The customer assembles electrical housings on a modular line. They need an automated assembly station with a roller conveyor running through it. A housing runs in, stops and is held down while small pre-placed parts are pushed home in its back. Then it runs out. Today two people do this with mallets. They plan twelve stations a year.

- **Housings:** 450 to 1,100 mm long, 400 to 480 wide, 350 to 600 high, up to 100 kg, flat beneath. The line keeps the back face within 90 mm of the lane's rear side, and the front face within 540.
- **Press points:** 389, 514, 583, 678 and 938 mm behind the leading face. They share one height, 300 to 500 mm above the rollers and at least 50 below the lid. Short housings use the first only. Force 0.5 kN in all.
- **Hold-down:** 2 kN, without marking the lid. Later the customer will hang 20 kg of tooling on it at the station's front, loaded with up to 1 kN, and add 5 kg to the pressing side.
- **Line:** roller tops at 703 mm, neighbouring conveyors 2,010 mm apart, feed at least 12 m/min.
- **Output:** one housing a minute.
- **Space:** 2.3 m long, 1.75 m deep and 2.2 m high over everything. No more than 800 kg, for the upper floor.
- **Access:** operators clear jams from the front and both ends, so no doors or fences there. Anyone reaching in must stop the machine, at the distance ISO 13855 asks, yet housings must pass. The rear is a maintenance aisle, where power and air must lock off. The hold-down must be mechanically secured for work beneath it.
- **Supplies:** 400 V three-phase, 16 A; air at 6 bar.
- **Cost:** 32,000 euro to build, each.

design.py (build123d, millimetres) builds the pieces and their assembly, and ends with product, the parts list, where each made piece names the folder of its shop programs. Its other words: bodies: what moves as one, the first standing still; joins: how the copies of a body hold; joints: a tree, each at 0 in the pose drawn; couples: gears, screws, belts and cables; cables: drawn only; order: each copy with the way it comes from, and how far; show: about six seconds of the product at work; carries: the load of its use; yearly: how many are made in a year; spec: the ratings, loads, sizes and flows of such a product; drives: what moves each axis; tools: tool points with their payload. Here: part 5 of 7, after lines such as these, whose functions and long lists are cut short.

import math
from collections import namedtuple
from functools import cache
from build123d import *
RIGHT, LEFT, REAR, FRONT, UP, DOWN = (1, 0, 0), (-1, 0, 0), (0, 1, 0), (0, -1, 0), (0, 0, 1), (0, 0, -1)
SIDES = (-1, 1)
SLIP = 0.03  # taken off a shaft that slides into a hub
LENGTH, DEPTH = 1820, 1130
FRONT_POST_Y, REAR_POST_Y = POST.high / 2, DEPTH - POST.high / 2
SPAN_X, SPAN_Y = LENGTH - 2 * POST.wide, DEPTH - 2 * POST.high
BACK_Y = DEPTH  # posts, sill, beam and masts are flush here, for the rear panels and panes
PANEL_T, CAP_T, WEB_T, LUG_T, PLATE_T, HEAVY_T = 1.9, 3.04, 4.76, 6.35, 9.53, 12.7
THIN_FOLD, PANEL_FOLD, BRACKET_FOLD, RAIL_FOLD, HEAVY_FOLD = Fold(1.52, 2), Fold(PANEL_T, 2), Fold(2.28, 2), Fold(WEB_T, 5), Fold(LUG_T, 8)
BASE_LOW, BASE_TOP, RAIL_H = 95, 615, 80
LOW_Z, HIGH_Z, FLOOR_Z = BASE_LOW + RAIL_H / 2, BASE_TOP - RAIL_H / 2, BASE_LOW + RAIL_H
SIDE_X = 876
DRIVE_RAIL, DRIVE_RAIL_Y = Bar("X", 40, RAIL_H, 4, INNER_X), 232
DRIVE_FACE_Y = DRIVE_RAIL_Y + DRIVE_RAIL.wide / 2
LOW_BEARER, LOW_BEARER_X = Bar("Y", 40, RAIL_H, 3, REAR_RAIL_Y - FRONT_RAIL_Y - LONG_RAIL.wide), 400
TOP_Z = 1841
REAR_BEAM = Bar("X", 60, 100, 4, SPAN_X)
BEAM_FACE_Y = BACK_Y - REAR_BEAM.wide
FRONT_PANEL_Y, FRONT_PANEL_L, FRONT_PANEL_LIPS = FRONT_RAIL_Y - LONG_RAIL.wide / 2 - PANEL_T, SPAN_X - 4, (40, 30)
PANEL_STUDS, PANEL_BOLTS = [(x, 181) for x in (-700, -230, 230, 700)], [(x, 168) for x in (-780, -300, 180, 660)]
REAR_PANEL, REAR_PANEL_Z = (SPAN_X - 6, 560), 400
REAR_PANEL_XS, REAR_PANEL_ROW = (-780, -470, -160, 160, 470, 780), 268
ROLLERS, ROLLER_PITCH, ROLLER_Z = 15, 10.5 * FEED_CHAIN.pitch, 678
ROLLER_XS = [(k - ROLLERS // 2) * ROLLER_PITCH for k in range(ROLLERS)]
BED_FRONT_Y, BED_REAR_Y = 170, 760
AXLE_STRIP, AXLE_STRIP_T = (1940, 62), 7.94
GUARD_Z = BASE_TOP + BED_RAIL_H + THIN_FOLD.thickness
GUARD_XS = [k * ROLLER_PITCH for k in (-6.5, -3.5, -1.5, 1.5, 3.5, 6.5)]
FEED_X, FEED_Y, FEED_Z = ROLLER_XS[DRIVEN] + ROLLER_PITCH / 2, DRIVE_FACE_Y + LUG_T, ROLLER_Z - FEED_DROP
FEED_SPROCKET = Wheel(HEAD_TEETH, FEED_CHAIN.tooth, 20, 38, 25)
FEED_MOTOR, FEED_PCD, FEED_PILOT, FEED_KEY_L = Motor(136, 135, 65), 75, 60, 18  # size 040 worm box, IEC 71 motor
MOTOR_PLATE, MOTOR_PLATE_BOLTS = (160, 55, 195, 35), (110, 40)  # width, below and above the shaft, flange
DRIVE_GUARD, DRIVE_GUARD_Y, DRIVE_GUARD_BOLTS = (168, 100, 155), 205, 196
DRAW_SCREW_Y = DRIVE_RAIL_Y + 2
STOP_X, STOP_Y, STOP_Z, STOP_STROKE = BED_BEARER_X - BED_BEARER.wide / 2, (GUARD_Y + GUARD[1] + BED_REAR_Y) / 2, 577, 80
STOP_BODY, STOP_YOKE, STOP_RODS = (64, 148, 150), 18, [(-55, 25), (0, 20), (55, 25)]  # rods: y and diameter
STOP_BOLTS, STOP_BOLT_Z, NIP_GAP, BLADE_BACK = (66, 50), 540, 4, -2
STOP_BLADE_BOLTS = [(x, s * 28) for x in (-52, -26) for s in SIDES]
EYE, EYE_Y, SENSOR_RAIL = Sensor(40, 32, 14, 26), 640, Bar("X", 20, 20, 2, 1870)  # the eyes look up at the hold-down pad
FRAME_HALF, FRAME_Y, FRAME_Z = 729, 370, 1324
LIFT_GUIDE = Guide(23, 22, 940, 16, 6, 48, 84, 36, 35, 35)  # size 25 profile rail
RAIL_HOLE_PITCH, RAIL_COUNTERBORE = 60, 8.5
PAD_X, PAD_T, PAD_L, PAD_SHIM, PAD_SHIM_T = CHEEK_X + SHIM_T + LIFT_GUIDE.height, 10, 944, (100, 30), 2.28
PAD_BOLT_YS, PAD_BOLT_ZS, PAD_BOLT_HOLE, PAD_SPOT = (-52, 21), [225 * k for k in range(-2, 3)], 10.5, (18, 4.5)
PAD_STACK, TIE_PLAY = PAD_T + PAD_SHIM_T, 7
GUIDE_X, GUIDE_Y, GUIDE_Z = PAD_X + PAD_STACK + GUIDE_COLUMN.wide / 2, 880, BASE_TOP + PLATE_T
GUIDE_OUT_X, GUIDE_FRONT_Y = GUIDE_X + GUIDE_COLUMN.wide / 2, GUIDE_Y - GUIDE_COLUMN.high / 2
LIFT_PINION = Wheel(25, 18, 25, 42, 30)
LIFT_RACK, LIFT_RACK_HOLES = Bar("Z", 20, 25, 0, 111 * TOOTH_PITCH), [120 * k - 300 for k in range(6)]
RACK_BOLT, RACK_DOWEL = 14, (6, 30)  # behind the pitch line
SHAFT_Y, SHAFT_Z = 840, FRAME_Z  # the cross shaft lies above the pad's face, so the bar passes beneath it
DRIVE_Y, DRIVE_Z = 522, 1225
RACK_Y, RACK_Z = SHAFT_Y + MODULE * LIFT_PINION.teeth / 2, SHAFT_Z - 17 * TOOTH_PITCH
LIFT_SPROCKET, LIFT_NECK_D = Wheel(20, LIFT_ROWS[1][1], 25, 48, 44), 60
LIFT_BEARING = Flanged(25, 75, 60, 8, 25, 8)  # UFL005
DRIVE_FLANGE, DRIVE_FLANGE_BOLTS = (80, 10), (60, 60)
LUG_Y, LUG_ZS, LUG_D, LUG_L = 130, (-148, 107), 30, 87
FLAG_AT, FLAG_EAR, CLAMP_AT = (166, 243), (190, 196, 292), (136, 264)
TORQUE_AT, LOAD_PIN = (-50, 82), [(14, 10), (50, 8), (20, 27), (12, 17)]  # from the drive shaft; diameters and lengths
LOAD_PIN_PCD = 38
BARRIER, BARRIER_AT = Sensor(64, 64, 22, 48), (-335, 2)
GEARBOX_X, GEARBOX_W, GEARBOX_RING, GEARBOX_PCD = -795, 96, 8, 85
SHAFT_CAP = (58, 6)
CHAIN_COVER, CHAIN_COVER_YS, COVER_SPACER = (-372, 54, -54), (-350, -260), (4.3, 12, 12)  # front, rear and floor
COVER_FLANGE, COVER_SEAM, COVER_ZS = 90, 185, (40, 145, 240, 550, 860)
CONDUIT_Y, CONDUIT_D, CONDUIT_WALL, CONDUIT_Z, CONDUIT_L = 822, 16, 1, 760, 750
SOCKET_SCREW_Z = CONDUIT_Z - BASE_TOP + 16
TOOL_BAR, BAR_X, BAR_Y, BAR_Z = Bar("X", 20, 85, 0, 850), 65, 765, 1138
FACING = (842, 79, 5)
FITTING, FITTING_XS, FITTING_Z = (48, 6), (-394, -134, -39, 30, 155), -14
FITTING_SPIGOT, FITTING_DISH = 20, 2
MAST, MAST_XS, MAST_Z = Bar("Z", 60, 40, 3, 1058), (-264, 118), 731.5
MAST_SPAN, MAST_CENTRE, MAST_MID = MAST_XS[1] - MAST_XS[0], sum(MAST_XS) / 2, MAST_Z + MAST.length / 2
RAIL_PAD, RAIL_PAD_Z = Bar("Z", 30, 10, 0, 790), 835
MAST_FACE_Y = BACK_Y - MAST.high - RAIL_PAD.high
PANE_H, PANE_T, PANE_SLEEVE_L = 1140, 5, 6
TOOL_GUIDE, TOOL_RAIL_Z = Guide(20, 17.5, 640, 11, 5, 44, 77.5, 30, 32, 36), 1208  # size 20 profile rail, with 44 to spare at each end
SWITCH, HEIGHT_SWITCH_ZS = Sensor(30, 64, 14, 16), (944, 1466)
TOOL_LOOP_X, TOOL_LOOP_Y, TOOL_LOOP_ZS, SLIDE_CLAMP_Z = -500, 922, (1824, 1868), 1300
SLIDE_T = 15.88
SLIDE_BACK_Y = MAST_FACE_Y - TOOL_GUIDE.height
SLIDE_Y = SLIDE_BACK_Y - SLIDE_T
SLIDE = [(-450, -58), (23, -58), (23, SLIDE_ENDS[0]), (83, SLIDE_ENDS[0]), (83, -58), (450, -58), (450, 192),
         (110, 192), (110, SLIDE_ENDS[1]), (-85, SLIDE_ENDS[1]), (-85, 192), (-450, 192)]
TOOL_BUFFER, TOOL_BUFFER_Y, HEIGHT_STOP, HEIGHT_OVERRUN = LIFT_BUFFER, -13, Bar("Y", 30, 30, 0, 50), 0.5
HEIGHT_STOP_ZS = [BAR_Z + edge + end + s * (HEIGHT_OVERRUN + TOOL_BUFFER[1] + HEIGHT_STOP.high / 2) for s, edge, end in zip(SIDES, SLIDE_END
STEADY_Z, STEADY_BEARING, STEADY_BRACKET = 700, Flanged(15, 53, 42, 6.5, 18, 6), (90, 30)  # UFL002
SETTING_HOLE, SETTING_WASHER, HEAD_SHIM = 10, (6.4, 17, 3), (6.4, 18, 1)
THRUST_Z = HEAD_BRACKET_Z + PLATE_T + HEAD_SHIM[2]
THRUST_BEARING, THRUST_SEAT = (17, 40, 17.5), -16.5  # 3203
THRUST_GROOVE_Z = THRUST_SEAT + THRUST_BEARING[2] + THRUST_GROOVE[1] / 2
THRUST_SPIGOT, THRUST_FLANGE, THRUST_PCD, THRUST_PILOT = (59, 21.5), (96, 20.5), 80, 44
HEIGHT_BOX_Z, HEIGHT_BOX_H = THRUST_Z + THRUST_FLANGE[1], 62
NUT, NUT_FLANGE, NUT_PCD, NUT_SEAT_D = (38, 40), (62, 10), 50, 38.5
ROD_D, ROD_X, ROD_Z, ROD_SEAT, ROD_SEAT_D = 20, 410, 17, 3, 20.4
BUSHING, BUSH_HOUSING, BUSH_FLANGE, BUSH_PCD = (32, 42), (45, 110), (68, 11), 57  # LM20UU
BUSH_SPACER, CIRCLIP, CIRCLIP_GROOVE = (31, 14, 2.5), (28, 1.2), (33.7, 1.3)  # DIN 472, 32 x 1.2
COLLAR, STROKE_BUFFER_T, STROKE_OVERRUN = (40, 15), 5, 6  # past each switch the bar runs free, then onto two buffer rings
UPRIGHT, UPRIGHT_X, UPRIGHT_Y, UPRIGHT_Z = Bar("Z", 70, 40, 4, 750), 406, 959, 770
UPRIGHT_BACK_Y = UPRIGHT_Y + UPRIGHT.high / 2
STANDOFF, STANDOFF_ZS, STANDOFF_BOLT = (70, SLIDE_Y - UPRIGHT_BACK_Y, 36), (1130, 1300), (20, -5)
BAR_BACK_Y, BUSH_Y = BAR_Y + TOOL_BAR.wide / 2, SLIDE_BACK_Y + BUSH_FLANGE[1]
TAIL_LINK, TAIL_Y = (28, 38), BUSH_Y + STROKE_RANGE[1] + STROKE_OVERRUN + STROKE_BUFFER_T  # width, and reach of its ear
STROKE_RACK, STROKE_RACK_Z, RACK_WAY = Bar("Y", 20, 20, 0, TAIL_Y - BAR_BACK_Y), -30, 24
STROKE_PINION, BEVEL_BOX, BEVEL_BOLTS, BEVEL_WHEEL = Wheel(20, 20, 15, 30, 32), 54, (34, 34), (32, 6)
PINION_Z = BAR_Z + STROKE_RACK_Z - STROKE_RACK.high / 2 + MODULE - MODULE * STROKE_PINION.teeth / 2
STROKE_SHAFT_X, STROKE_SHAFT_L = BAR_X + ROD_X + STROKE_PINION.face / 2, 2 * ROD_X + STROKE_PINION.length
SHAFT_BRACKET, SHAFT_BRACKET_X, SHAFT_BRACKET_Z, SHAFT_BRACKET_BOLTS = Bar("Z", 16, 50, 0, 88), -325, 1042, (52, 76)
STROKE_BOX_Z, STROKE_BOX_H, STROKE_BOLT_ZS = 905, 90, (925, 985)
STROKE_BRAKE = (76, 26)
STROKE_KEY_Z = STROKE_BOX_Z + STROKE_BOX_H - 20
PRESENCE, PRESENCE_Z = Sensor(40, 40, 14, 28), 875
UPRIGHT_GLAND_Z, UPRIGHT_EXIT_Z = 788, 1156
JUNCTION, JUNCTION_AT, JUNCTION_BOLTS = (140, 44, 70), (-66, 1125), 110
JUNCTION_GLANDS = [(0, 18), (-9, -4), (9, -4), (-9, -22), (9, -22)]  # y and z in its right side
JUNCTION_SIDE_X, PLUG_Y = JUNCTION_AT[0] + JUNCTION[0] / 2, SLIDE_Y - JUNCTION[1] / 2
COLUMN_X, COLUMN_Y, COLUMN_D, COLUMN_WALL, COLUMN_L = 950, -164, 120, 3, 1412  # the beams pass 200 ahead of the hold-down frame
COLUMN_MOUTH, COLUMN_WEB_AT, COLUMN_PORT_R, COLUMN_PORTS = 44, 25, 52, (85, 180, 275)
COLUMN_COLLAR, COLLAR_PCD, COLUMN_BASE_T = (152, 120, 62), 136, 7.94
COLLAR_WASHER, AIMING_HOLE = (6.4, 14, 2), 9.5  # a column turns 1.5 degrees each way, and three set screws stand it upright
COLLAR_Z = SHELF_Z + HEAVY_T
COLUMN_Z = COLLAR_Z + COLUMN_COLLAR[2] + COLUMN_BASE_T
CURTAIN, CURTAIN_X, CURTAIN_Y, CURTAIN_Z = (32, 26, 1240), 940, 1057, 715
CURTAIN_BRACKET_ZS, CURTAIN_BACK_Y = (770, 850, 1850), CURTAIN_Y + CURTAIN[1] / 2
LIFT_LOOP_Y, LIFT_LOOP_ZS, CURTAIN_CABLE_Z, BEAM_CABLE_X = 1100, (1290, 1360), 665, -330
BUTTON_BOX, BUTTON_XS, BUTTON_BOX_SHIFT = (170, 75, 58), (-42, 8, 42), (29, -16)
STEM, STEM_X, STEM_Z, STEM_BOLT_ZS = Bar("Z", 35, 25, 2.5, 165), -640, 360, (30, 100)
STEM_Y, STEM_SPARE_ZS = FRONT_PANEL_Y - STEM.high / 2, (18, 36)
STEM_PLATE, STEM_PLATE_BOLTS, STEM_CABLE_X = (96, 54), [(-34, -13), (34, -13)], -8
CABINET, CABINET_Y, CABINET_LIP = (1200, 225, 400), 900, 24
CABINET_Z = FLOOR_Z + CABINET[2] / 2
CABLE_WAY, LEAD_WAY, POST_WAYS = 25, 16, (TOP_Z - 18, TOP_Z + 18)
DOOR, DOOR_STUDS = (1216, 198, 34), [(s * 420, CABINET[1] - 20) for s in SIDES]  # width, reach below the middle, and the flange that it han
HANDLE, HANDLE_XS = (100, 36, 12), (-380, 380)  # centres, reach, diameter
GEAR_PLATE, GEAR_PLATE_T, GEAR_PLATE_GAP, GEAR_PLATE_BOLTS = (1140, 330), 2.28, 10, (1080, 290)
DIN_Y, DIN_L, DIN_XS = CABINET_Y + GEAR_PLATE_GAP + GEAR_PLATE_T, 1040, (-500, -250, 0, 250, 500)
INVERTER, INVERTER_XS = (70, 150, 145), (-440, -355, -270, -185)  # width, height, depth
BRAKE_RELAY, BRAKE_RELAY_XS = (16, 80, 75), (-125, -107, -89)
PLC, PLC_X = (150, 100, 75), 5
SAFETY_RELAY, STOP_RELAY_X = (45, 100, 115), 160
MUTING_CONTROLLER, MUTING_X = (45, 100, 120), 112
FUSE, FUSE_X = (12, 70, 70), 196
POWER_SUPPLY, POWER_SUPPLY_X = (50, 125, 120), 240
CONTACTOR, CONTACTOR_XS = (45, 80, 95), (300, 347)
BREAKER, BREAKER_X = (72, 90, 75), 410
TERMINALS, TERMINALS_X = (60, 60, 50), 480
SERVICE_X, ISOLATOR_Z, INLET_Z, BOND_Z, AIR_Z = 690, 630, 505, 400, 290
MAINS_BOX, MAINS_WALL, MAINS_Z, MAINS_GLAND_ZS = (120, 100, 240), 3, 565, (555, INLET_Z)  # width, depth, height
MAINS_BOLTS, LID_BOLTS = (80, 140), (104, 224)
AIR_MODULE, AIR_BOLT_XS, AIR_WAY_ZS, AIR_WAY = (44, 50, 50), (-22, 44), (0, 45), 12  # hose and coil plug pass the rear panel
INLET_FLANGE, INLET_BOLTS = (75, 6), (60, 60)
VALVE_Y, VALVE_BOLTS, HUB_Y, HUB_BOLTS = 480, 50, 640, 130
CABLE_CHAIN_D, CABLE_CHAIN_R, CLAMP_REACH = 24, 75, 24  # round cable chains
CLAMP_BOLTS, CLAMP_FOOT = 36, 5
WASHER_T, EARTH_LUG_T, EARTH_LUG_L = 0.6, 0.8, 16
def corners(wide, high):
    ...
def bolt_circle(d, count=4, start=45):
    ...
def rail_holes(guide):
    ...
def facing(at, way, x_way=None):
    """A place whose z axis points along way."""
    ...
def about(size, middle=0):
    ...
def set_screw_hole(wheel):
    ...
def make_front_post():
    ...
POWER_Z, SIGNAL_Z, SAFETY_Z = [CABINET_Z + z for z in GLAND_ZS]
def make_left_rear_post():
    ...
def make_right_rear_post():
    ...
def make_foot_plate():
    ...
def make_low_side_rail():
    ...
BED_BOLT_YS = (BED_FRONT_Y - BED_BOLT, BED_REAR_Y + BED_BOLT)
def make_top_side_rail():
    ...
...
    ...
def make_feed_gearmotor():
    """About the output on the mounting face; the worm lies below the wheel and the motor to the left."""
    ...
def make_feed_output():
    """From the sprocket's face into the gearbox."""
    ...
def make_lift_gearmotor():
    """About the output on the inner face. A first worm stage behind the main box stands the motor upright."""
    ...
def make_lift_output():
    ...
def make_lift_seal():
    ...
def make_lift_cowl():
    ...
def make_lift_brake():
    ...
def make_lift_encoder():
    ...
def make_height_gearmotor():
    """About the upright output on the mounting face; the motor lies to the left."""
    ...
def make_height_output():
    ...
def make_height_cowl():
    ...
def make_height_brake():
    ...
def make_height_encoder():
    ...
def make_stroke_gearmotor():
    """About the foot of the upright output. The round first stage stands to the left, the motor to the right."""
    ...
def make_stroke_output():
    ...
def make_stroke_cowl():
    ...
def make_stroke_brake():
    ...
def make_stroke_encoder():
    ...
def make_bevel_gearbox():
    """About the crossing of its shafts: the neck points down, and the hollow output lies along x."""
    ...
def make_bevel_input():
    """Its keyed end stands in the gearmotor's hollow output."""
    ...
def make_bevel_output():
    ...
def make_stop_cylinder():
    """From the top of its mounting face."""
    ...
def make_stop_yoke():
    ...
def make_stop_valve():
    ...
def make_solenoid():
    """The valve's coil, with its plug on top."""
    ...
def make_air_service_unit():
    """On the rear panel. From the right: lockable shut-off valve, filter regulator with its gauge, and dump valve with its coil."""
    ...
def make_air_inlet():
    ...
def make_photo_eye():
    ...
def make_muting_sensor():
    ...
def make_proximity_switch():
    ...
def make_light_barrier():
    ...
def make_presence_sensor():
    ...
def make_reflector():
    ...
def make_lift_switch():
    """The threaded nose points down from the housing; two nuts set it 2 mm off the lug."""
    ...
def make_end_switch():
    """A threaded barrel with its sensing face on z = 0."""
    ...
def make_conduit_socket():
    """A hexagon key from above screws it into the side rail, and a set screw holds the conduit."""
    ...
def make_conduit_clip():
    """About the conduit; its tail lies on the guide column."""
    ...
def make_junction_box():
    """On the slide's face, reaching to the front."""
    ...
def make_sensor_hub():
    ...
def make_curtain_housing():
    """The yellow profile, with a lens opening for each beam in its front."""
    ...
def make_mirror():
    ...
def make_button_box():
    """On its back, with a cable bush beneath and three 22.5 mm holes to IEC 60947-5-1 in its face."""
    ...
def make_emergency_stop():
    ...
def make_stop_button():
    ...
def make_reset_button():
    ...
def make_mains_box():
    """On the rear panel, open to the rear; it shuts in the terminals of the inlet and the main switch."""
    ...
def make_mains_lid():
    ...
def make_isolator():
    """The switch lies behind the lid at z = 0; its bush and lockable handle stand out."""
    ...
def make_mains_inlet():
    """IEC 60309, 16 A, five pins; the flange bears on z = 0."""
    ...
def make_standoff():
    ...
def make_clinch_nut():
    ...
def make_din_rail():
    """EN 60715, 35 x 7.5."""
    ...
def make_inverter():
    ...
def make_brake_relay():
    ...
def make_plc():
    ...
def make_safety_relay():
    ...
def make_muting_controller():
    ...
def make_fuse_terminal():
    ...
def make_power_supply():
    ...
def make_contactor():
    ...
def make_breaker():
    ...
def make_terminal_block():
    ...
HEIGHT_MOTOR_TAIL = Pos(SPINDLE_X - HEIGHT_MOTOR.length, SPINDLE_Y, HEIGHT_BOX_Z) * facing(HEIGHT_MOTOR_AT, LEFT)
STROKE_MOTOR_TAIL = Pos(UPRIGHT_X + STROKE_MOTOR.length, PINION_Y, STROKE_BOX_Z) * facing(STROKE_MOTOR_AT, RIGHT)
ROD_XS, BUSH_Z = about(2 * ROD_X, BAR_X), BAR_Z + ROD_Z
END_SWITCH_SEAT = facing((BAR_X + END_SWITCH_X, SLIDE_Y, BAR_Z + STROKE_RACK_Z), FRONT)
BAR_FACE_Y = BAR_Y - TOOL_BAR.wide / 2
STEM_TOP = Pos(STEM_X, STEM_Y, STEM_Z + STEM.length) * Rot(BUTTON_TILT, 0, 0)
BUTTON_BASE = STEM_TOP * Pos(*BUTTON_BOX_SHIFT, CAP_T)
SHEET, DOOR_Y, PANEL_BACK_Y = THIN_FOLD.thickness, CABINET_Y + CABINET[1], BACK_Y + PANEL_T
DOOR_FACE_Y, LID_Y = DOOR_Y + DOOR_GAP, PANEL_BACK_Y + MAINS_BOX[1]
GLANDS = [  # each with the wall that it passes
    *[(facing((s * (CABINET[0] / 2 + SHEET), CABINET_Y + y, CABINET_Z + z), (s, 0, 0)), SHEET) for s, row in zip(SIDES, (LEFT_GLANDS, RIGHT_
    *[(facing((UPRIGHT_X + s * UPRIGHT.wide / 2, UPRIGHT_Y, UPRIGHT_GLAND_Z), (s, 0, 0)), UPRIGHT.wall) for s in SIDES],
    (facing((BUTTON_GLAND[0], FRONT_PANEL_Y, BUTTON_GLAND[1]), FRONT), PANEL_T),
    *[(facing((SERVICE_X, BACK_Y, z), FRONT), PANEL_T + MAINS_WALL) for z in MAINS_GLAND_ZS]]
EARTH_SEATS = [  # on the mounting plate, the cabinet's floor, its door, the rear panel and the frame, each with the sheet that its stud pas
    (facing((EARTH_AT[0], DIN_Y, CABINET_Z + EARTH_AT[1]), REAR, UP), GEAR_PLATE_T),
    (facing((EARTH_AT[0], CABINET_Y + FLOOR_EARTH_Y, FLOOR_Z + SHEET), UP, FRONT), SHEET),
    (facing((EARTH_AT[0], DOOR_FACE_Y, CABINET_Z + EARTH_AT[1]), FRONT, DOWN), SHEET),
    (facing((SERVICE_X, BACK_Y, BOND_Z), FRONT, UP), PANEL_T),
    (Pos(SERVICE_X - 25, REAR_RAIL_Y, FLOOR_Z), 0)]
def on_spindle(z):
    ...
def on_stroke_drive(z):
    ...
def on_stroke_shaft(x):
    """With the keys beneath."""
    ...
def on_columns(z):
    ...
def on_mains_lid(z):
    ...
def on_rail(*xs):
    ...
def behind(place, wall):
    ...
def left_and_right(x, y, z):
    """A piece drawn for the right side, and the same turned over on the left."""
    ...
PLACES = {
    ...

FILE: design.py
    "Thrust circlip": [on_spindle(THRUST_Z + THRUST_GROOVE_Z)],
    "Spindle locknut": [on_spindle(SPINDLE_SHOULDER_Z + THRUST_BEARING[2])],
    "Height gearmotor": [on_spindle(HEIGHT_BOX_Z)],
    "Height output": [on_spindle(HEIGHT_BOX_Z)],
    "Height cowl": [HEIGHT_MOTOR_TAIL],
    "Height brake": [HEIGHT_MOTOR_TAIL],
    "Height encoder": [on_spindle(HEIGHT_BOX_Z + HEIGHT_BOX_H + 16)],
    "Slide plate": [Pos(BAR_X, SLIDE_Y, BAR_Z)],
    "Junction box": [Pos(JUNCTION_AT[0], SLIDE_Y, JUNCTION_AT[1])],
    "Bush housing": [facing((x, BUSH_Y, BUSH_Z), FRONT) for x in ROD_XS],
    "Ball bushing": [facing((x, BUSH_Y - (BUSH_HOUSING[1] - e * BUSH_SPACER[1]) / 2, BUSH_Z), (0, e, 0)) for x in ROD_XS for e in SIDES],
    "Bush spacer": [facing((x, BUSH_Y - (BUSH_HOUSING[1] - BUSH_SPACER[1]) / 2, BUSH_Z), FRONT) for x in ROD_XS],
    "Circlip": [facing((x, BUSH_Y - z, BUSH_Z), way) for x in ROD_XS for z, way in zip(CIRCLIP_ZS, (REAR, FRONT))],
    "Shaft bracket": [Pos(SHAFT_BRACKET_X, SHAFT_BRACKET_Y, SHAFT_BRACKET_Z)],
    "Spacer block": [Pos(UPRIGHT_X, UPRIGHT_BACK_Y + STANDOFF[1] / 2, z) for z in STANDOFF_ZS],
    "Upright": [Pos(UPRIGHT_X, UPRIGHT_Y, UPRIGHT_Z)],
    "Presence sensor": [facing((UPRIGHT_X, UPRIGHT_Y - UPRIGHT.high / 2, PRESENCE_Z), FRONT)],
    "Stroke gearmotor": [on_stroke_drive(STROKE_BOX_Z)],
    "Stroke output": [on_stroke_drive(STROKE_BOX_Z)],
    "Stroke cowl": [STROKE_MOTOR_TAIL],
    "Stroke brake": [STROKE_MOTOR_TAIL],
    "Stroke encoder": [STROKE_MOTOR_TAIL * Pos(0, 0, STROKE_BRAKE[1])],
    "Bevel gearbox": [on_stroke_drive(PINION_Z)],
    "Bevel input": [on_stroke_drive(PINION_Z)],
    "Bevel output": [on_stroke_shaft(UPRIGHT_X + BEVEL_BOX / 2)],
    "Stroke shaft": [on_stroke_shaft(STROKE_SHAFT_X)],
    "Stroke pinion": [on_stroke_shaft(x + STROKE_PINION.face / 2) for x in ROD_XS],
    "Pinion key": [on_stroke_shaft(STROKE_SHAFT_X - z) for z, _ in STROKE_SHAFT_KEYS],
    "Small key": [on_stroke_drive(STROKE_KEY_Z), on_spindle(SPINDLE_KEY_Z)],
    "Tool bar": [Pos(BAR_X, BAR_Y, BAR_Z)],
    "Bar facing": [Pos(BAR_X, BAR_FACE_Y, BAR_Z)],
    "Press button": [facing((BAR_X + x, BAR_FACE_Y - FACING[2], BAR_Z + FITTING_Z), FRONT) for x in FITTING_XS],
    "Stroke rod": [facing((x, BAR_BACK_Y - ROD_SEAT, BUSH_Z), REAR) for x in ROD_XS],
    "Stop collar": [facing((x, BAR_BACK_Y, BUSH_Z), REAR, UP) for x in ROD_XS],
    "Stroke buffer": [facing((x, y, BUSH_Z), REAR) for y in (BAR_BACK_Y + COLLAR[1], TAIL_Y - STROKE_BUFFER_T) for x in ROD_XS],
    "Stroke rack": [Pos(x, BAR_BACK_Y, BAR_Z + STROKE_RACK_Z) for x in ROD_XS],
    "Tail link": [Pos(x, TAIL_Y + LUG_T / 2, BAR_Z) * Rot(0, 0, 90 - 90 * s) for s, x in zip(SIDES, ROD_XS)],
    # light guard and controls
    "Column collar": on_columns(COLLAR_Z),
    "Column base": on_columns(COLUMN_Z - COLUMN_BASE_T),
    "Mirror column": on_columns(COLUMN_Z),
    "Mirror": [place * Pos(COLUMN_WEB_AT, 0, 0) for place in on_columns(COLUMN_Z + COLUMN_L / 2)],
    "Column cap": on_columns(COLUMN_Z + COLUMN_L),
    "Curtain bracket": [place for z in CURTAIN_BRACKET_ZS for place in left_and_right(LENGTH / 2, CURTAIN_BACK_Y, z)],
    "Curtain housing": [Pos(s * CURTAIN_X, CURTAIN_Y, CURTAIN_Z) for s in SIDES],
    "Button stem": [Pos(STEM_X, STEM_Y, STEM_Z)],
    "Stem bush": [facing((STEM_X, STEM_Y, STEM_Z), DOWN)],
    "Stem plate": [STEM_TOP],
    "Button box": [BUTTON_BASE],
    "Emergency stop": [BUTTON_BASE * Pos(BUTTON_XS[0], 0, BUTTON_BOX[2])],
    "Stop button": [BUTTON_BASE * Pos(BUTTON_XS[1], 0, BUTTON_BOX[2])],
    "Reset button": [BUTTON_BASE * Pos(BUTTON_XS[2], 0, BUTTON_BOX[2])],
    "Cabinet body": [Pos(0, CABINET_Y, CABINET_Z)],
    "Left cabinet end": [Pos(-CABINET[0] / 2 - SHEET, CABINET_Y + CABINET[1] / 2, CABINET_Z)],
    "Right cabinet end": [Pos(CABINET[0] / 2, CABINET_Y + CABINET[1] / 2, CABINET_Z)],
    "Cabinet door": [Pos(0, DOOR_FACE_Y, CABINET_Z)],
    "Door gasket": [Pos(0, DOOR_FACE_Y, CABINET_Z)],
    "Door handle": [facing((x, DOOR_FACE_Y + SHEET, CABINET_Z), REAR) for x in HANDLE_XS],
    "Hanging stud": [*[Pos(x, CABINET_Y + y, FLOOR_Z + CABINET[2] - SHEET) for x, y in DOOR_STUDS], *[facing((x, y, BASE_TOP + SHEET), DOWN) for x, y in PANEL_STUDS]],
    "Clinch nut": [*[facing((x, DOOR_Y - SHEET, CABINET_Z + z), FRONT) for x, z in DOOR_BOLTS], *[facing((x, DIN_Y - GEAR_PLATE_T, CABINET_Z), FRONT) for x in DIN_XS],
                   *[facing((SERVICE_X + x, BACK_Y, MAINS_Z + z), FRONT) for x, z in corners(*MAINS_BOLTS)]],
    "Standoff": [facing((x, CABINET_Y, CABINET_Z + z), REAR) for x, z in corners(*GEAR_PLATE_BOLTS)],
    "Mounting plate": on_rail(0),
    "DIN rail": on_rail(0),
    "Inverter": on_rail(*INVERTER_XS),
    "Brake relay": on_rail(*BRAKE_RELAY_XS),
    "PLC": on_rail(PLC_X),
    "Muting controller": on_rail(MUTING_X),
    "Safety relay": on_rail(STOP_RELAY_X),
    "Fuse terminal": on_rail(FUSE_X),
    "Power supply": on_rail(POWER_SUPPLY_X),
    "Contactor": on_rail(*CONTACTOR_XS),
    "Breaker": on_rail(BREAKER_X),
    "Terminal block": on_rail(TERMINALS_X),
    "Sensor hub": [Pos(s * LOW_BEARER_X, HUB_Y, FLOOR_Z) for s in SIDES],
    "Mains box": [Pos(SERVICE_X, PANEL_BACK_Y, MAINS_Z)],
    "Mains lid": [Pos(SERVICE_X, LID_Y, MAINS_Z)],
    "Isolator": [facing((SERVICE_X, LID_Y, ISOLATOR_Z), REAR)],
    "Isolator nut": [on_mains_lid(ISOLATOR_Z)],
    "Mains inlet": [on_mains_lid(INLET_Z)],
    "Inlet nut": [behind(on_mains_lid(INLET_Z) * Pos(x, y), MAINS_WALL) for x, y in corners(*INLET_BOLTS)],
    "Air service unit": [Pos(SERVICE_X, PANEL_BACK_Y, AIR_Z)],
    "Air inlet": [facing((SERVICE_X + 1.5 * AIR_MODULE[0], PANEL_BACK_Y + AIR_MODULE[1] / 2, AIR_Z), RIGHT)],
    "Earth stud": [place * Pos(0, 0, -sheet) for place, sheet in EARTH_SEATS[:-1]],
    "Earth weld stud": [EARTH_SEATS[-1][0]],
    "Lock washer": [place for place, _ in EARTH_SEATS],
    "Grommet": [*[facing((-SPAN_X / 2, REAR_POST_Y, z), RIGHT) for z in (POWER_Z, SIGNAL_Z, SAFETY_Z, LIFT_LOOP_ZS[1])],
                facing((SPAN_X / 2, REAR_POST_Y, SAFETY_Z), LEFT), facing((TOOL_LOOP_X, BEAM_FACE_Y, TOOL_LOOP_ZS[1]), FRONT),
                Pos(BEAM_CABLE_X, BACK_Y - REAR_BEAM.wide / 2, TOP_Z + REAR_BEAM.high / 2), facing((-SIDE_X, CONDUIT_Y, BASE_TOP - RAIL_H), DOWN),
                facing((UPRIGHT_X - UPRIGHT.wide / 2, UPRIGHT_Y, UPRIGHT_EXIT_Z), LEFT), *[facing((-SPAN_X / 2, REAR_POST_Y, z), RIGHT) for z in POST_WAYS]],
    "Small grommet": [facing((s * LENGTH / 2, REAR_POST_Y, CURTAIN_CABLE_Z), (s, 0, 0)) for s in SIDES],
    "Cable gland": [*[place for place, _ in GLANDS], facing((JUNCTION_SIDE_X, PLUG_Y, JUNCTION_AT[1] + JUNCTION_GLANDS[0][1]), RIGHT)],
    "Gland nut": [behind(place, wall) for place, wall in GLANDS],
    "Cable clamp": [facing((-SPAN_X / 2, LIFT_LOOP_Y, LIFT_LOOP_ZS[0]), RIGHT), facing((TOOL_LOOP_X + CLAMP_REACH, TOOL_LOOP_Y, TOOL_LOOP_ZS[0]), LEFT),
                    facing((-FRAME_HALF, SHAFT_Y + CLAMP_AT[0], DRIVE_Z + CLAMP_AT[1]), RIGHT),
                    facing((BAR_X + SLIDE[0][0], SLIDE_Y + SLIDE_T / 2, SLIDE_CLAMP_Z), LEFT)],
}
PLACES |= {"Lift bearing insert": PLACES["Lift bearing flange"], "Steady bearing insert": PLACES["Steady bearing flange"],
           "Curtain optics": PLACES["Curtain housing"], "Earth lug": [place * Pos(0, 0, WASHER_T) for place in PLACES["Lock washer"]],
           "Tool buffer": [place * Pos(0, TOOL_BUFFER_Y, HEIGHT_STOP.high / 2) for place in PLACES["Height stop"]],
           "Switch nut": [side for place, wall in zip([*PLACES["Lift switch"], END_SWITCH_SEAT], (WEB_T, WEB_T, SLIDE_T)) for side in (place, behind(place, wall))]}


def through(name, points, z=0, way=UP, copies=slice(None)):
    """Screw seats on the copies of a piece, at its own x, y and z."""
    return [place * facing((x, y, z), way) for place in PLACES[name][copies] for x, y in points]


def sensor_screws(name, size):
    return through(name, [(x, 0) for x in about(size.screws)], size.thick)


def set_screws(name, wheel):
    return through(name, [(0, (wheel.bore - SLIP) / 2 + 8)], set_screw_hole(wheel).at[2], REAR)


def collar_screws(name, unit, play=0):
    return through(name, [(0, (unit.bore - play) / 2 + 6)], collar_screw_z(unit), REAR)


def inside_plates(points):
    return [facing((s * FRAME_HALF, SHAFT_Y + y, DRIVE_Z + z), (-s, 0, 0)) for s in SIDES for y, z in points]


def behind_slide(points):
    return [facing((BAR_X + x, SLIDE_BACK_Y, BAR_Z + z), REAR) for x, z in points]


FLANGE_BOLTS, STEADY_BOLTS = [[(x, 0) for x in about(unit.bolts)] for unit in (LIFT_BEARING, STEADY_BEARING)]
SCREWS = {  # those on gearmotors, bearings, stops and all that turns or travels are set with medium thread lock
    "Bed screw": ("ISO4762 M8x20", [facing((s * SIDE_X, y, BASE_TOP + WEB_T), UP) for y in BED_BOLT_YS for s in SIDES]),
    "Axle screw": ("ISO4762 M6x16", [facing((x, BED_REAR_Y + WEB_T, ROLLER_Z), REAR) for x in ROLLER_XS]),
    "Guard screw": ("ISO7380 M4x8", [facing((x, BED_FRONT_Y + AXLE_STRIP_T / 2, GUARD_Z), UP) for x in GUARD_XS]),
    "Drive guard screw": ("ISO7380 M4x8", [facing((x, DRIVE_RAIL_Y, BASE_TOP - RAIL_H - SHEET), DOWN) for x in about(DRIVE_GUARD_BOLTS, FEED_X)]),
    "Feed gear screw": ("ISO4762 M6x16", [facing((FEED_X + x, DRIVE_FACE_Y, FEED_Z + z), FRONT) for x, z in bolt_circle(FEED_PCD)]),
    "Motor plate screw": ("ISO4762 M6x20", [facing((FEED_X + x, FEED_Y, HIGH_Z + z), REAR) for x, z in corners(*MOTOR_PLATE_BOLTS)]),
    "Chain adjusting screw": ("ISO4762 M6x40", [Pos(FEED_X, DRAW_SCREW_Y, FEED_Z + MOTOR_PLATE[2])]),
    "Cylinder screw": ("ISO4762 M8x80", [facing((STOP_X - STOP_BODY[0], STOP_Y + y, STOP_BOLT_Z + z), LEFT) for y, z in corners(*STOP_BOLTS)]),
    "Blade screw": ("ISO4762 M8x20", through("Stop blade", STOP_BLADE_BOLTS, LUG_T)),
    "Valve screw": ("ISO4762 M4x30", through("Stop valve", [(0, y) for y in about(VALVE_BOLTS)], 24)),
    "Hub screw": ("ISO4762 M4x30", through("Sensor hub", [(0, y) for y in about(HUB_BOLTS)], 24)),
    "Eye screw": ("ISO4762 M4x20", sensor_screws("Photo eye", EYE) + sensor_screws("Muting sensor", EYE)),
    "Front panel screw": ("ISO7380 M5x16", [facing((x, y, BASE_LOW - PANEL_T), DOWN) for x, y in PANEL_BOLTS]),
    "Pad screw": ("ISO7380 M8x25", [place for name in ("Left guide pad", "Right guide pad") for place in through(name, PAD_BOLTS, PAD_T - PAD_SPOT[1])]),
    "Lift rail screw": ("ISO4762 M6x20", through("Lift rail", [(0, y) for y in rail_holes(LIFT_GUIDE)], LIFT_GUIDE.rail_h - RAIL_COUNTERBORE)),
    "Rack screw": ("ISO4762 M6x30", [facing((s * (PAD_X - LIFT_RACK.wide), RACK_Y + RACK_BOLT, RACK_Z + z), (-s, 0, 0)) for s in SIDES for z in LIFT_RACK_HOLES]),
    "Lift block screw": ("ISO4762 M6x20", inside_plates(BLOCK_BOLTS)),
    "Lug screw": ("ISO4762 M10x25", inside_plates([(LUG_Y, z) for z in LUG_ZS]) + inside_plates([FLAG_AT])[:1]),
    "Bearing screw": ("ISO4762 M8x30", through("Lift bearing flange", FLANGE_BOLTS, -HEAVY_T, DOWN)),
    "Locking screw": ("ISO4026 M4x6", [*collar_screws("Lift bearing insert", LIFT_BEARING, SLIP), *collar_screws("Steady bearing insert", STEADY_BEARING),
                                       *through("Conduit socket", [(-CONDUIT_D / 2 - 6, 0)], SOCKET_SCREW_Z, LEFT)]),
    "Cartridge screw": ("ISO4762 M8x20", through("Drive bearing housing", corners(*DRIVE_FLANGE_BOLTS), DRIVE_FLANGE_Z - 1 + DRIVE_FLANGE[1])),
    "Load pin screw": ("ISO4762 M5x16", through("Load pin", bolt_circle(LOAD_PIN_PCD), LOAD_PIN[0][1] + LOAD_PIN[1][1])),
    "Torque arm screw with thread lock": ("ISO4762 M8x16", [facing((GEARBOX_X + LUG_T, DRIVE_Y + y, DRIVE_Z + z), RIGHT) for y, z in bolt_circle(GEARBOX_PCD)]),
    "Shaft cap screw": ("ISO10642 M8x20", through("Shaft cap", [(0, 0)], SHAFT_CAP[1])),
    "Set screw": ("ISO4026 M6x8", [*set_screws("Lift pinion", LIFT_PINION), *set_screws("Lift sprocket", LIFT_SPROCKET),
                                   *set_screws("Feed sprocket", FEED_SPROCKET), *set_screws("Stroke pinion", STROKE_PINION)]),
    "Chain cover screw": ("ISO4762 M4x20", through("Cover spacer", [(0, 0)], COVER_SPACER[2] + SHEET)),
    "Barrier screw": ("ISO4762 M4x30", sensor_screws("Light barrier", BARRIER)),
    "Column cover screw": ("ISO7380 M4x8", [facing((GUIDE_OUT_X + SHEET, GUIDE_Y, GUIDE_Z + z), RIGHT) for z in COVER_ZS]),
    "Clip screw": ("ISO7380 M4x8", [facing((-GUIDE_OUT_X - 2, GUIDE_Y, GUIDE_Z + COVER_ZS[-1]), LEFT)]),
    "Mast screw": ("ISO4762 M6x20", [facing((x, BACK_Y + LUG_T, z), REAR) for e in SIDES for x, z in mast_bolts(e)]),
    "Mast panel screw": ("ISO7380 M5x10", [facing((MAST_CENTRE + x, BACK_Y + SHEET, MAST_MID + z), REAR) for x, z in MAST_PANEL_BOLTS]),
    "Pane screw": ("ISO7380 M4x12", through("Pane sleeve", [(0, 0)], PANE_SLEEVE_L)),
    "Tool rail screw": ("ISO4762 M5x16", through("Tool rail", [(0, y) for y in rail_holes(TOOL_GUIDE)], TOOL_GUIDE.rail_h - RAIL_COUNTERBORE)),
    "Tool block screw": ("ISO4762 M5x22", [facing((BAR_X + x, SLIDE_Y, BAR_Z + z), FRONT) for x, z in TOOL_BLOCK_BOLTS]),
    "Height stop screw": ("ISO4762 M10x25", [facing((MAST_XS[1], MAST_FACE_Y + RAIL_PAD.high + MAST.wall, z), REAR) for z in HEIGHT_STOP_ZS]),
    "Clamp screw": ("ISO7380 M4x12", through("Cable clamp", [(0, y) for y in about(CLAMP_BOLTS)], CLAMP_FOOT)),
    "Switch screw": ("ISO4762 M4x20", sensor_screws("Proximity switch", SWITCH)),
    "Steady bolt": ("ISO4762 M6x30", through("Steady bearing flange", STEADY_BOLTS, STEADY_BEARING.foot, copies=slice(1))),
    "Steady screw": ("ISO4762 M6x16", through("Steady bearing flange", STEADY_BOLTS, STEADY_BEARING.foot, copies=slice(1, 2))),
    "Head screw": ("ISO4762 M6x45", through("Head bracket", bolt_circle(THRUST_PCD), -SETTING_WASHER[2], DOWN)),
    "Nut flange screw": ("ISO4762 M5x20", through("Lead nut", bolt_circle(NUT_PCD), NUT_FLANGE[1])),
    "Bracket screw": ("ISO4762 M6x25", behind_slide(BRACKET_SEATS)),
    "Junction screw": ("ISO4762 M5x22", behind_slide(JUNCTION_SEATS)),
    "Housing screw": ("ISO4762 M5x22", through("Bush housing", bolt_circle(BUSH_PCD), way=DOWN)),
    "Upright screw with thread lock": ("ISO4762 M6x14", [facing((UPRIGHT_X + x, UPRIGHT_BACK_Y - UPRIGHT.wall, UPRIGHT_Z + z), FRONT) for x, z in UPRIGHT_BOLTS]),
    "Presence screw": ("ISO4762 M4x20", sensor_screws("Presence sensor", PRESENCE)),
    "Bar screw": ("ISO10642 M8x30", [facing((BAR_X + x, BAR_FACE_Y, BAR_Z + z), FRONT) for x, z in BAR_BOLTS]),
    "Tail screw": ("ISO4762 M8x20", [facing((BAR_X + x, TAIL_Y + LUG_T, BAR_Z + z), REAR) for x, z in BAR_BOLTS]),
    "Anvil screw": ("ISO10642 M8x20", through("Press button", [(0, 0)], FITTING[1] - FITTING_DISH)),
    "Column screw": ("ISO10642 M6x20", through("Column base", PORTS, way=DOWN) + through("Column cap", PORTS, WEB_T)),
    "Collar screw": ("ISO4762 M6x80", through("Column base", COLLAR_BOLTS, COLUMN_BASE_T + COLLAR_WASHER[2])),
    "Levelling screw": ("ISO4026 M6x8", through("Column base", COLUMN_JACKS, 8)),
    "Curtain screw": ("ISO7380 M4x8", [*through("Curtain bracket", [(BRACKET_FOLD.thickness, REAR_POST_Y - CURTAIN_BACK_Y)], way=RIGHT),
                                        *through("Curtain bracket", [(CURTAIN_X - LENGTH / 2, BRACKET_FOLD.thickness)], way=REAR)]),
    "Stem screw": ("ISO7380 M5x16", [facing((STEM_X, FRONT_PANEL_Y + PANEL_T, STEM_Z + z), REAR) for z in STEM_BOLT_ZS]),
    "Box screw": ("ISO7380 M4x12", through("Stem plate", STEM_PLATE_BOLTS, way=DOWN)),
    "Cabinet screw": ("ISO4762 M8x20", [Pos(x, CABINET_Y + y, FLOOR_Z + SHEET) for x, y in CABINET_BOLTS]),
    "Mounting screw": ("ISO7380 M5x10", [facing((x, DIN_Y, CABINET_Z + z), REAR) for x, z in corners(*GEAR_PLATE_BOLTS)]),
    "Inlet screw": ("ISO7380 M5x16", through("Mains inlet", corners(*INLET_BOLTS), INLET_FLANGE[1])),
    "DIN rail screw": ("ISO7380 M5x10", [facing((x, DIN_Y + 1, CABINET_Z), REAR) for x in DIN_XS]),
    "Door screw": ("ISO7380 M5x10", [facing((x, DOOR_FACE_Y + SHEET, CABINET_Z + z), REAR) for x, z in DOOR_BOLTS]),
    "Handle screw": ("ISO7380 M5x10", [facing((x, DOOR_FACE_Y, CABINET_Z + z), FRONT) for x, z in HANDLE_BOLTS]),
    "Mains box screw": ("ISO7380 M5x10", [facing((SERVICE_X + x, PANEL_BACK_Y + MAINS_WALL, MAINS_Z + z), REAR) for x, z in corners(*MAINS_BOLTS)]),
    "Lid screw": ("ISO7380 M4x12", [on_mains_lid(MAINS_Z) * Pos(x, y) for x, y in corners(*LID_BOLTS)]),

    "Air unit screw": ("ISO7380 M5x10", [facing((SERVICE_X + x, BACK_Y, AIR_Z), FRONT) for x in AIR_BOLT_XS]),
    "Rear panel screw": ("ISO7380 M5x16", [facing((x, PANEL_BACK_Y, REAR_PANEL_Z + s * REAR_PANEL_ROW), REAR) for x in REAR_PANEL_XS for s in SIDES]),
}
PLACES["Bearing nut"] = through("Lift bearing flange", FLANGE_BOLTS, LIFT_BEARING.foot)
PLACES["Head shim"] = through("Head bracket", bolt_circle(THRUST_PCD), PLATE_T)
PLACES["Setting washer"] = through("Steady bracket", STEADY_BOLTS, way=DOWN) + through("Head bracket", bolt_circle(THRUST_PCD), way=DOWN)
PLACES["Steady nut"] = through("Steady bracket", STEADY_BOLTS, -SETTING_WASHER[2], DOWN)
PLACES["Earth nut"] = through("Earth lug", [(0, 0)], EARTH_LUG_T)
PLACES["Collar washer"] = through("Column base", COLLAR_BOLTS, COLUMN_BASE_T)
PLACES |= {name: places for name, (_, places) in SCREWS.items()}
RIVETED = {  # the screws that go into each size of rivet nut, with the length from their heads to the wall
    "Small rivet nut": [("Rear panel screw", PANEL_T), ("Front panel screw", PANEL_T), ("Stem screw", PANEL_T)],
    "Rivet nut": [("Motor plate screw", LUG_T), ("Chain adjusting screw", FEED_Z + MOTOR_PLATE[2] - BASE_TOP), ("Mast screw", LUG_T)],
    "Large rivet nut": [("Bed screw", WEB_T), ("Cabinet screw", SHEET), ("Cylinder screw", STOP_BODY[0]), ("Pad screw", PAD_STACK - PAD_SPOT[1])]}
PLACES |= {name: [place * Pos(0, 0, -grip) for screw, grip in users for place in PLACES[screw]] for name, users in RIVETED.items()}


def copies(name, piece):
    return [place * piece for place in PLACES[name]]


def screws(name):
    return copies(name, make_screw(SCREWS[name][0]))


if __name__ == "__main__":
    assembly = Compound(children=[
        *copies("Left rear post", make_left_rear_post()),  # Left rear post
        *copies("Right rear post", make_right_rear_post()),  # Right rear post
        *copies("Front post", make_front_post()),  # Front post
        *copies("Post plug", make_post_plug()),  # Post plug
        *copies("Foot plate", make_foot_plate()),  # Foot plate
        *copies("Low side rail", make_low_side_rail()),  # Low side rail
        *copies("Top side rail", make_top_side_rail()),  # Top side rail
        *copies("Long rail", make_long_rail()),  # Long rail
        *copies("Drive rail", make_drive_rail()),  # Drive rail
        *copies("Rear rail", make_rear_rail()),  # Rear rail
        *copies("Sill", make_sill()),  # Sill
        *copies("Bed bearer", make_bed_bearer()),  # Bed bearer
        *copies("Low bearer", make_low_bearer()),  # Low bearer
        *copies("Front beam", make_front_beam()),  # Front beam
        *copies("Side beam", make_side_beam()),  # Side beam
        *copies("Rear beam", make_rear_beam()),  # Rear beam
        *copies("Beam flange", make_beam_flange()),  # Beam flange
        *copies("Side panel", make_side_panel()),  # Side panel
        *copies("Front panel", make_front_panel()),  # Front panel
        *copies("Panel stay", make_panel_stay()),  # Panel stay
        *copies("Rear panel", make_rear_panel()),  # Rear panel
        *copies("Stirrup", make_stirrup()),  # Stirrup
        *copies("Guide column", make_guide_column()),  # Guide column
        *copies("Column plate", make_column_plate()),  # Column plate
        *copies("Left guide pad", make_left_guide_pad()),  # Left guide pad
        *copies("Right guide pad", make_right_guide_pad()),  # Right guide pad
        *copies("Pad shim", make_pad_shim()),  # Pad shim
        *copies("Column web", make_column_web()),  # Column web
        *copies("Column tie", make_column_tie()),  # Column tie
        *copies("Head bracket", make_head_bracket()),  # Head bracket
        *copies("Head rib", make_head_rib()),  # Head rib
        *copies("Cable arm", make_cable_arm()),  # Cable arm
        *copies("Steady bracket", make_steady_bracket()),  # Steady bracket
        *copies("Shelf", make_shelf()),  # Shelf
        *copies("Shelf gusset", make_shelf_gusset()),  # Shelf gusset
        *copies("Foot pad", make_foot_pad()),  # Foot pad
        *copies("Foot stem", make_foot_stem()),  # Foot stem
        *copies("Foot nut", make_foot_nut()),  # Foot nut
        *copies("Inner foot pad", make_inner_foot_pad()),  # Inner foot pad
        *copies("Inner foot stem", make_inner_foot_stem()),  # Inner foot stem
        *copies("Inner foot nut", make_inner_foot_nut()),  # Inner foot nut
        *copies("Front bed rail", make_front_bed_rail()),  # Front bed rail
        *copies("Rear bed rail", make_rear_bed_rail()),  # Rear bed rail
        *copies("Axle strip", make_axle_strip()),  # Axle strip
        *copies("Roller axle", make_roller_axle()),  # Roller axle
        *copies("Roller tube", make_roller_tube()),  # Roller tube
        *copies("Sprocket head", make_sprocket_head()),  # Sprocket head
        *copies("Roller cap", make_roller_cap()),  # Roller cap
        *copies("Roller bearing outer", make_roller_bearing_outer()),  # Roller bearing outer
        *copies("Roller bearing inner", make_roller_bearing_inner()),  # Roller bearing inner
        *copies("Chain loop", make_chain_loop()),  # Chain loop
        *copies("Feed chain", make_feed_chain()),  # Feed chain
        *copies("Chain guard", make_chain_guard()),  # Chain guard
        *copies("Chain tray", make_chain_tray()),  # Chain tray
        *copies("Guard end", make_guard_end()),  # Guard end
        *copies("Guard nose", make_guard_nose()),  # Guard nose
        *copies("Drive guard", make_drive_guard()),  # Drive guard
        *copies("Motor plate", make_motor_plate()),  # Motor plate
        *copies("Feed gearmotor", make_feed_gearmotor()),  # Feed gearmotor
        *copies("Feed output", make_feed_output()),  # Feed output
        *copies("Feed key", make_feed_key()),  # Feed key
        *copies("Feed sprocket", make_feed_sprocket()),  # Feed sprocket
        *copies("Stop cylinder", make_stop_cylinder()),  # Stop cylinder
        *copies("Stop yoke", make_stop_yoke()),  # Stop yoke
        *copies("Stop blade", make_stop_blade()),  # Stop blade
        *copies("Stop buffer", make_stop_buffer()),  # Stop buffer
        *copies("Stop valve", make_stop_valve()),  # Stop valve
        *copies("Solenoid", make_solenoid()),  # Solenoid
        *copies("Photo eye", make_photo_eye()),  # Photo eye
        *copies("Muting sensor", make_muting_sensor()),  # Muting sensor
        *copies("Sensor rail", make_sensor_rail()),  # Sensor rail
        *copies("Lift rail", make_lift_rail()),  # Lift rail
        *copies("Lift block", make_lift_block()),  # Lift block
        *copies("Block shim", make_block_shim()),  # Block shim
        *copies("Lift rack", make_lift_rack()),  # Lift rack
        *copies("Rack dowel", make_rack_dowel()),  # Rack dowel
        *copies("Lift buffer", make_lift_buffer()),  # Lift buffer
        *copies("Lift switch", make_lift_switch()),  # Lift switch
        *copies("Carriage beam", make_carriage_beam()),  # Carriage beam
        *copies("Left side plate", make_left_side_plate()),  # Left side plate
        *copies("Right side plate", make_right_side_plate()),  # Right side plate
        *copies("Frame side", make_frame_side()),  # Frame side
        *copies("Frame cross", make_frame_cross()),  # Frame cross
        *copies("Frame tab", make_frame_tab()),  # Frame tab
        *copies("Sloping arm", make_sloping_arm()),  # Sloping arm
        *copies("Hold-down pad", make_hold_down_pad()),  # Hold-down pad
        *copies("Tube plug", make_tube_plug()),  # Tube plug
        *copies("Stop lug", make_stop_lug()),  # Stop lug
        *copies("Cross shaft", make_cross_shaft()),  # Cross shaft
        *copies("Drive shaft", make_drive_shaft()),  # Drive shaft
        *copies("Lift pinion", make_lift_pinion()),  # Lift pinion
        *copies("Lift sprocket", make_lift_sprocket()),  # Lift sprocket
        *copies("Lift key", make_lift_key()),  # Lift key
        *copies("Sprocket key", make_sprocket_key()),  # Sprocket key
        *copies("Gearbox key", make_gearbox_key()),  # Gearbox key
        *copies("Lift chain", make_lift_chain()),  # Lift chain
        *copies("Idler sprocket", make_idler_sprocket()),  # Idler sprocket
        *copies("Idler stud", make_idler_stud()),  # Idler stud
        *copies("Idler washer", make_idler_washer()),  # Idler washer
        *copies("Idler nut", make_idler_nut()),  # Idler nut
        *copies("Lift bearing flange", make_lift_bearing_flange()),  # Lift bearing flange
        *copies("Drive bearing housing", make_drive_bearing_housing()),  # Drive bearing housing
        *copies("Drive bearing sleeve", make_drive_bearing_sleeve()),  # Drive bearing sleeve
        *copies("Lift gearmotor", make_lift_gearmotor()),  # Lift gearmotor
        *copies("Lift output", make_lift_output()),  # Lift output
        *copies("Lift seal", make_lift_seal()),  # Lift seal
        *copies("Lift cowl", make_lift_cowl()),  # Lift cowl
        *copies("Lift brake", make_lift_brake()),  # Lift brake
        *copies("Lift encoder", make_lift_encoder()),  # Lift encoder
        *copies("Shaft cap", make_shaft_cap()),  # Shaft cap
        *copies("Torque arm", make_torque_arm()),  # Torque arm
        *copies("Load pin", make_load_pin()),  # Load pin
        *copies("Torque bush", make_torque_bush()),  # Torque bush
        *copies("Lift chain cover", make_lift_chain_cover()),  # Lift chain cover
        *copies("Cover spacer", make_cover_spacer()),  # Cover spacer
        *copies("Light barrier", make_light_barrier()),  # Light barrier
        *copies("Reflector", make_reflector()),  # Reflector
        *copies("Service pin", make_service_pin()),  # Service pin
        *copies("Pin knob", make_pin_knob()),  # Pin knob
        *copies("Pin clip", make_pin_clip()),  # Pin clip
        *copies("Column cover", make_column_cover()),  # Column cover
        *copies("Column skirt", make_column_skirt()),  # Column skirt
        *copies("Conduit socket", make_conduit_socket()),  # Conduit socket
        *copies("Conduit", make_conduit()),  # Conduit
        *copies("Conduit clip", make_conduit_clip()),  # Conduit clip
        *copies("Left mast", make_left_mast()),  # Left mast
        *copies("Right mast", make_right_mast()),  # Right mast
        *copies("Mast tie", make_mast_tie()),  # Mast tie
        *copies("Rail pad", make_rail_pad()),  # Rail pad
        *copies("Mast lug", make_mast_lug()),  # Mast lug
        *copies("Mast panel", make_mast_panel()),  # Mast panel
        *copies("Rear pane", make_rear_pane()),  # Rear pane
        *copies("Left pane", make_left_pane()),  # Left pane
        *copies("Right pane", make_right_pane()),  # Right pane
        *copies("Pane clamp", make_pane_clamp()),  # Pane clamp
        *copies("Tail hood", make_tail_hood()),  # Tail hood
        *copies("Hood cap", make_hood_cap()),  # Hood cap
        *copies("Pane sleeve", make_pane_sleeve()),  # Pane sleeve
        *copies("Tool rail", make_tool_rail()),  # Tool rail
        *copies("Tool block", make_tool_block()),  # Tool block
        *copies("Height stop", make_height_stop()),  # Height stop
        *copies("Proximity switch", make_proximity_switch()),  # Proximity switch
        *copies("End switch", make_end_switch()),  # End switch
        *copies("Steady bearing flange", make_steady_bearing_flange()),  # Steady bearing flange
        *copies("Lead screw", make_lead_screw()),  # Lead screw
        *copies("Lead nut", make_lead_nut()),  # Lead nut
        *copies("Nut bracket", make_nut_bracket()),  # Nut bracket
        *copies("Thrust housing", make_thrust_housing()),  # Thrust housing
        *copies("Head shim", make_head_shim()),  # Head shim
        *copies("Setting washer", make_setting_washer()),  # Setting washer
        *copies("Steady nut", make_steady_nut()),  # Steady nut
        *copies("Thrust bearing outer", make_thrust_bearing_outer()),  # Thrust bearing outer
        *copies("Thrust bearing inner", make_thrust_bearing_inner()),  # Thrust bearing inner
        *copies("Thrust circlip", make_thrust_circlip()),  # Thrust circlip
        *copies("Spindle locknut", make_spindle_locknut()),  # Spindle locknut
        *copies("Height gearmotor", make_height_gearmotor()),  # Height gearmotor
        *copies("Height output", make_height_output()),  # Height output
        *copies("Height cowl", make_height_cowl()),  # Height cowl
        *copies("Height brake", make_height_brake()),  # Height brake
        *copies("Height encoder", make_height_encoder()),  # Height encoder
        *copies("Slide plate", make_slide_plate()),  # Slide plate
        *copies("Junction box", make_junction_box()),  # Junction box
        *copies("Bush housing", make_bush_housing()),  # Bush housing
        *copies("Ball bushing", make_ball_bushing()),  # Ball bushing
        *copies("Bush spacer", make_bush_spacer()),  # Bush spacer
        *copies("Circlip", make_circlip()),  # Circlip
        *copies("Shaft bracket", make_shaft_bracket()),  # Shaft bracket
        *copies("Spacer block", make_spacer_block()),  # Spacer block
        *copies("Upright", make_upright()),  # Upright
        *copies("Presence sensor", make_presence_sensor()),  # Presence sensor
        *copies("Stroke gearmotor", make_stroke_gearmotor()),  # Stroke gearmotor
        *copies("Stroke output", make_stroke_output()),  # Stroke output
        *copies("Stroke cowl", make_stroke_cowl()),  # Stroke cowl
        *copies("Stroke brake", make_stroke_brake()),  # Stroke brake
        *copies("Stroke encoder", make_stroke_encoder()),  # Stroke encoder
        *copies("Bevel gearbox", make_bevel_gearbox()),  # Bevel gearbox
        *copies("Bevel input", make_bevel_input()),  # Bevel input
        *copies("Bevel output", make_bevel_output()),  # Bevel output
        *copies("Stroke shaft", make_stroke_shaft()),  # Stroke shaft
        *copies("Stroke pinion", make_stroke_pinion()),  # Stroke pinion
        *copies("Pinion key", make_pinion_key()),  # Pinion key
        *copies("Small key", make_small_key()),  # Small key
        *copies("Tool bar", make_tool_bar()),  # Tool bar
        *copies("Bar facing", make_bar_facing()),  # Bar facing
        *copies("Press button", make_press_button()),  # Press button
        *copies("Stroke rod", make_stroke_rod()),  # Stroke rod
        *copies("Stop collar", make_stop_collar()),  # Stop collar
        *copies("Stroke buffer", make_stroke_buffer()),  # Stroke buffer
        *copies("Stroke rack", make_stroke_rack()),  # Stroke rack
        *copies("Tail link", make_tail_link()),  # Tail link
        *copies("Column collar", make_column_collar()),  # Column collar
        *copies("Column base", make_column_base()),  # Column base
        *copies("Mirror column", make_mirror_column()),  # Mirror column
        *copies("Mirror", make_mirror()),  # Mirror
        *copies("Column cap", make_column_cap()),  # Column cap
        *copies("Curtain bracket", make_curtain_bracket()),  # Curtain bracket
        *copies("Curtain housing", make_curtain_housing()),  # Curtain housing
        *copies("Button stem", make_button_stem()),  # Button stem
        *copies("Stem bush", make_stem_bush()),  # Stem bush
        *copies("Stem plate", make_stem_plate()),  # Stem plate
        *copies("Button box", make_button_box()),  # Button box
        *copies("Emergency stop", make_emergency_stop()),  # Emergency stop
        *copies("Stop button", make_stop_button()),  # Stop button
        *copies("Reset button", make_reset_button()),  # Reset button
        *copies("Cabinet body", make_cabinet_body()),  # Cabinet body
        *copies("Left cabinet end", make_left_cabinet_end()),  # Left cabinet end
        *copies("Right cabinet end", make_right_cabinet_end()),  # Right cabinet end
        *copies("Cabinet door", make_cabinet_door()),  # Cabinet door
        *copies("Door gasket", make_door_gasket()),  # Door gasket
        *copies("Door handle", make_door_handle()),  # Door handle
        *copies("Hanging stud", make_hanging_stud()),  # Hanging stud
        *copies("Clinch nut", make_clinch_nut()),  # Clinch nut
        *copies("Standoff", make_standoff()),  # Standoff
        *copies("Mounting plate", make_mounting_plate()),  # Mounting plate
        *copies("DIN rail", make_din_rail()),  # DIN rail
        *copies("Inverter", make_inverter()),  # Inverter
        *copies("Brake relay", make_brake_relay()),  # Brake relay
        *copies("PLC", make_plc()),  # PLC
        *copies("Safety relay", make_safety_relay()),  # Safety relay
        *copies("Muting controller", make_muting_controller()),  # Muting controller
        *copies("Fuse terminal", make_fuse_terminal()),  # Fuse terminal
        *copies("Power supply", make_power_supply()),  # Power supply
        *copies("Contactor", make_contactor()),  # Contactor
        *copies("Breaker", make_breaker()),  # Breaker
        *copies("Terminal block", make_terminal_block()),  # Terminal block
        *copies("Sensor hub", make_sensor_hub()),  # Sensor hub
        *copies("Mains box", make_mains_box()),  # Mains box
        *copies("Mains lid", make_mains_lid()),  # Mains lid
        *copies("Isolator", make_isolator()),  # Isolator
        *copies("Isolator nut", make_isolator_nut()),  # Isolator nut
        *copies("Mains inlet", make_mains_inlet()),  # Mains inlet
        *copies("Inlet nut", make_inlet_nut()),  # Inlet nut
        *copies("Air service unit", make_air_service_unit()),  # Air service unit
        *copies("Air inlet", make_air_inlet()),  # Air inlet
        *copies("Earth stud", make_earth_stud()),  # Earth stud
        *copies("Earth weld stud", make_earth_weld_stud()),  # Earth weld stud
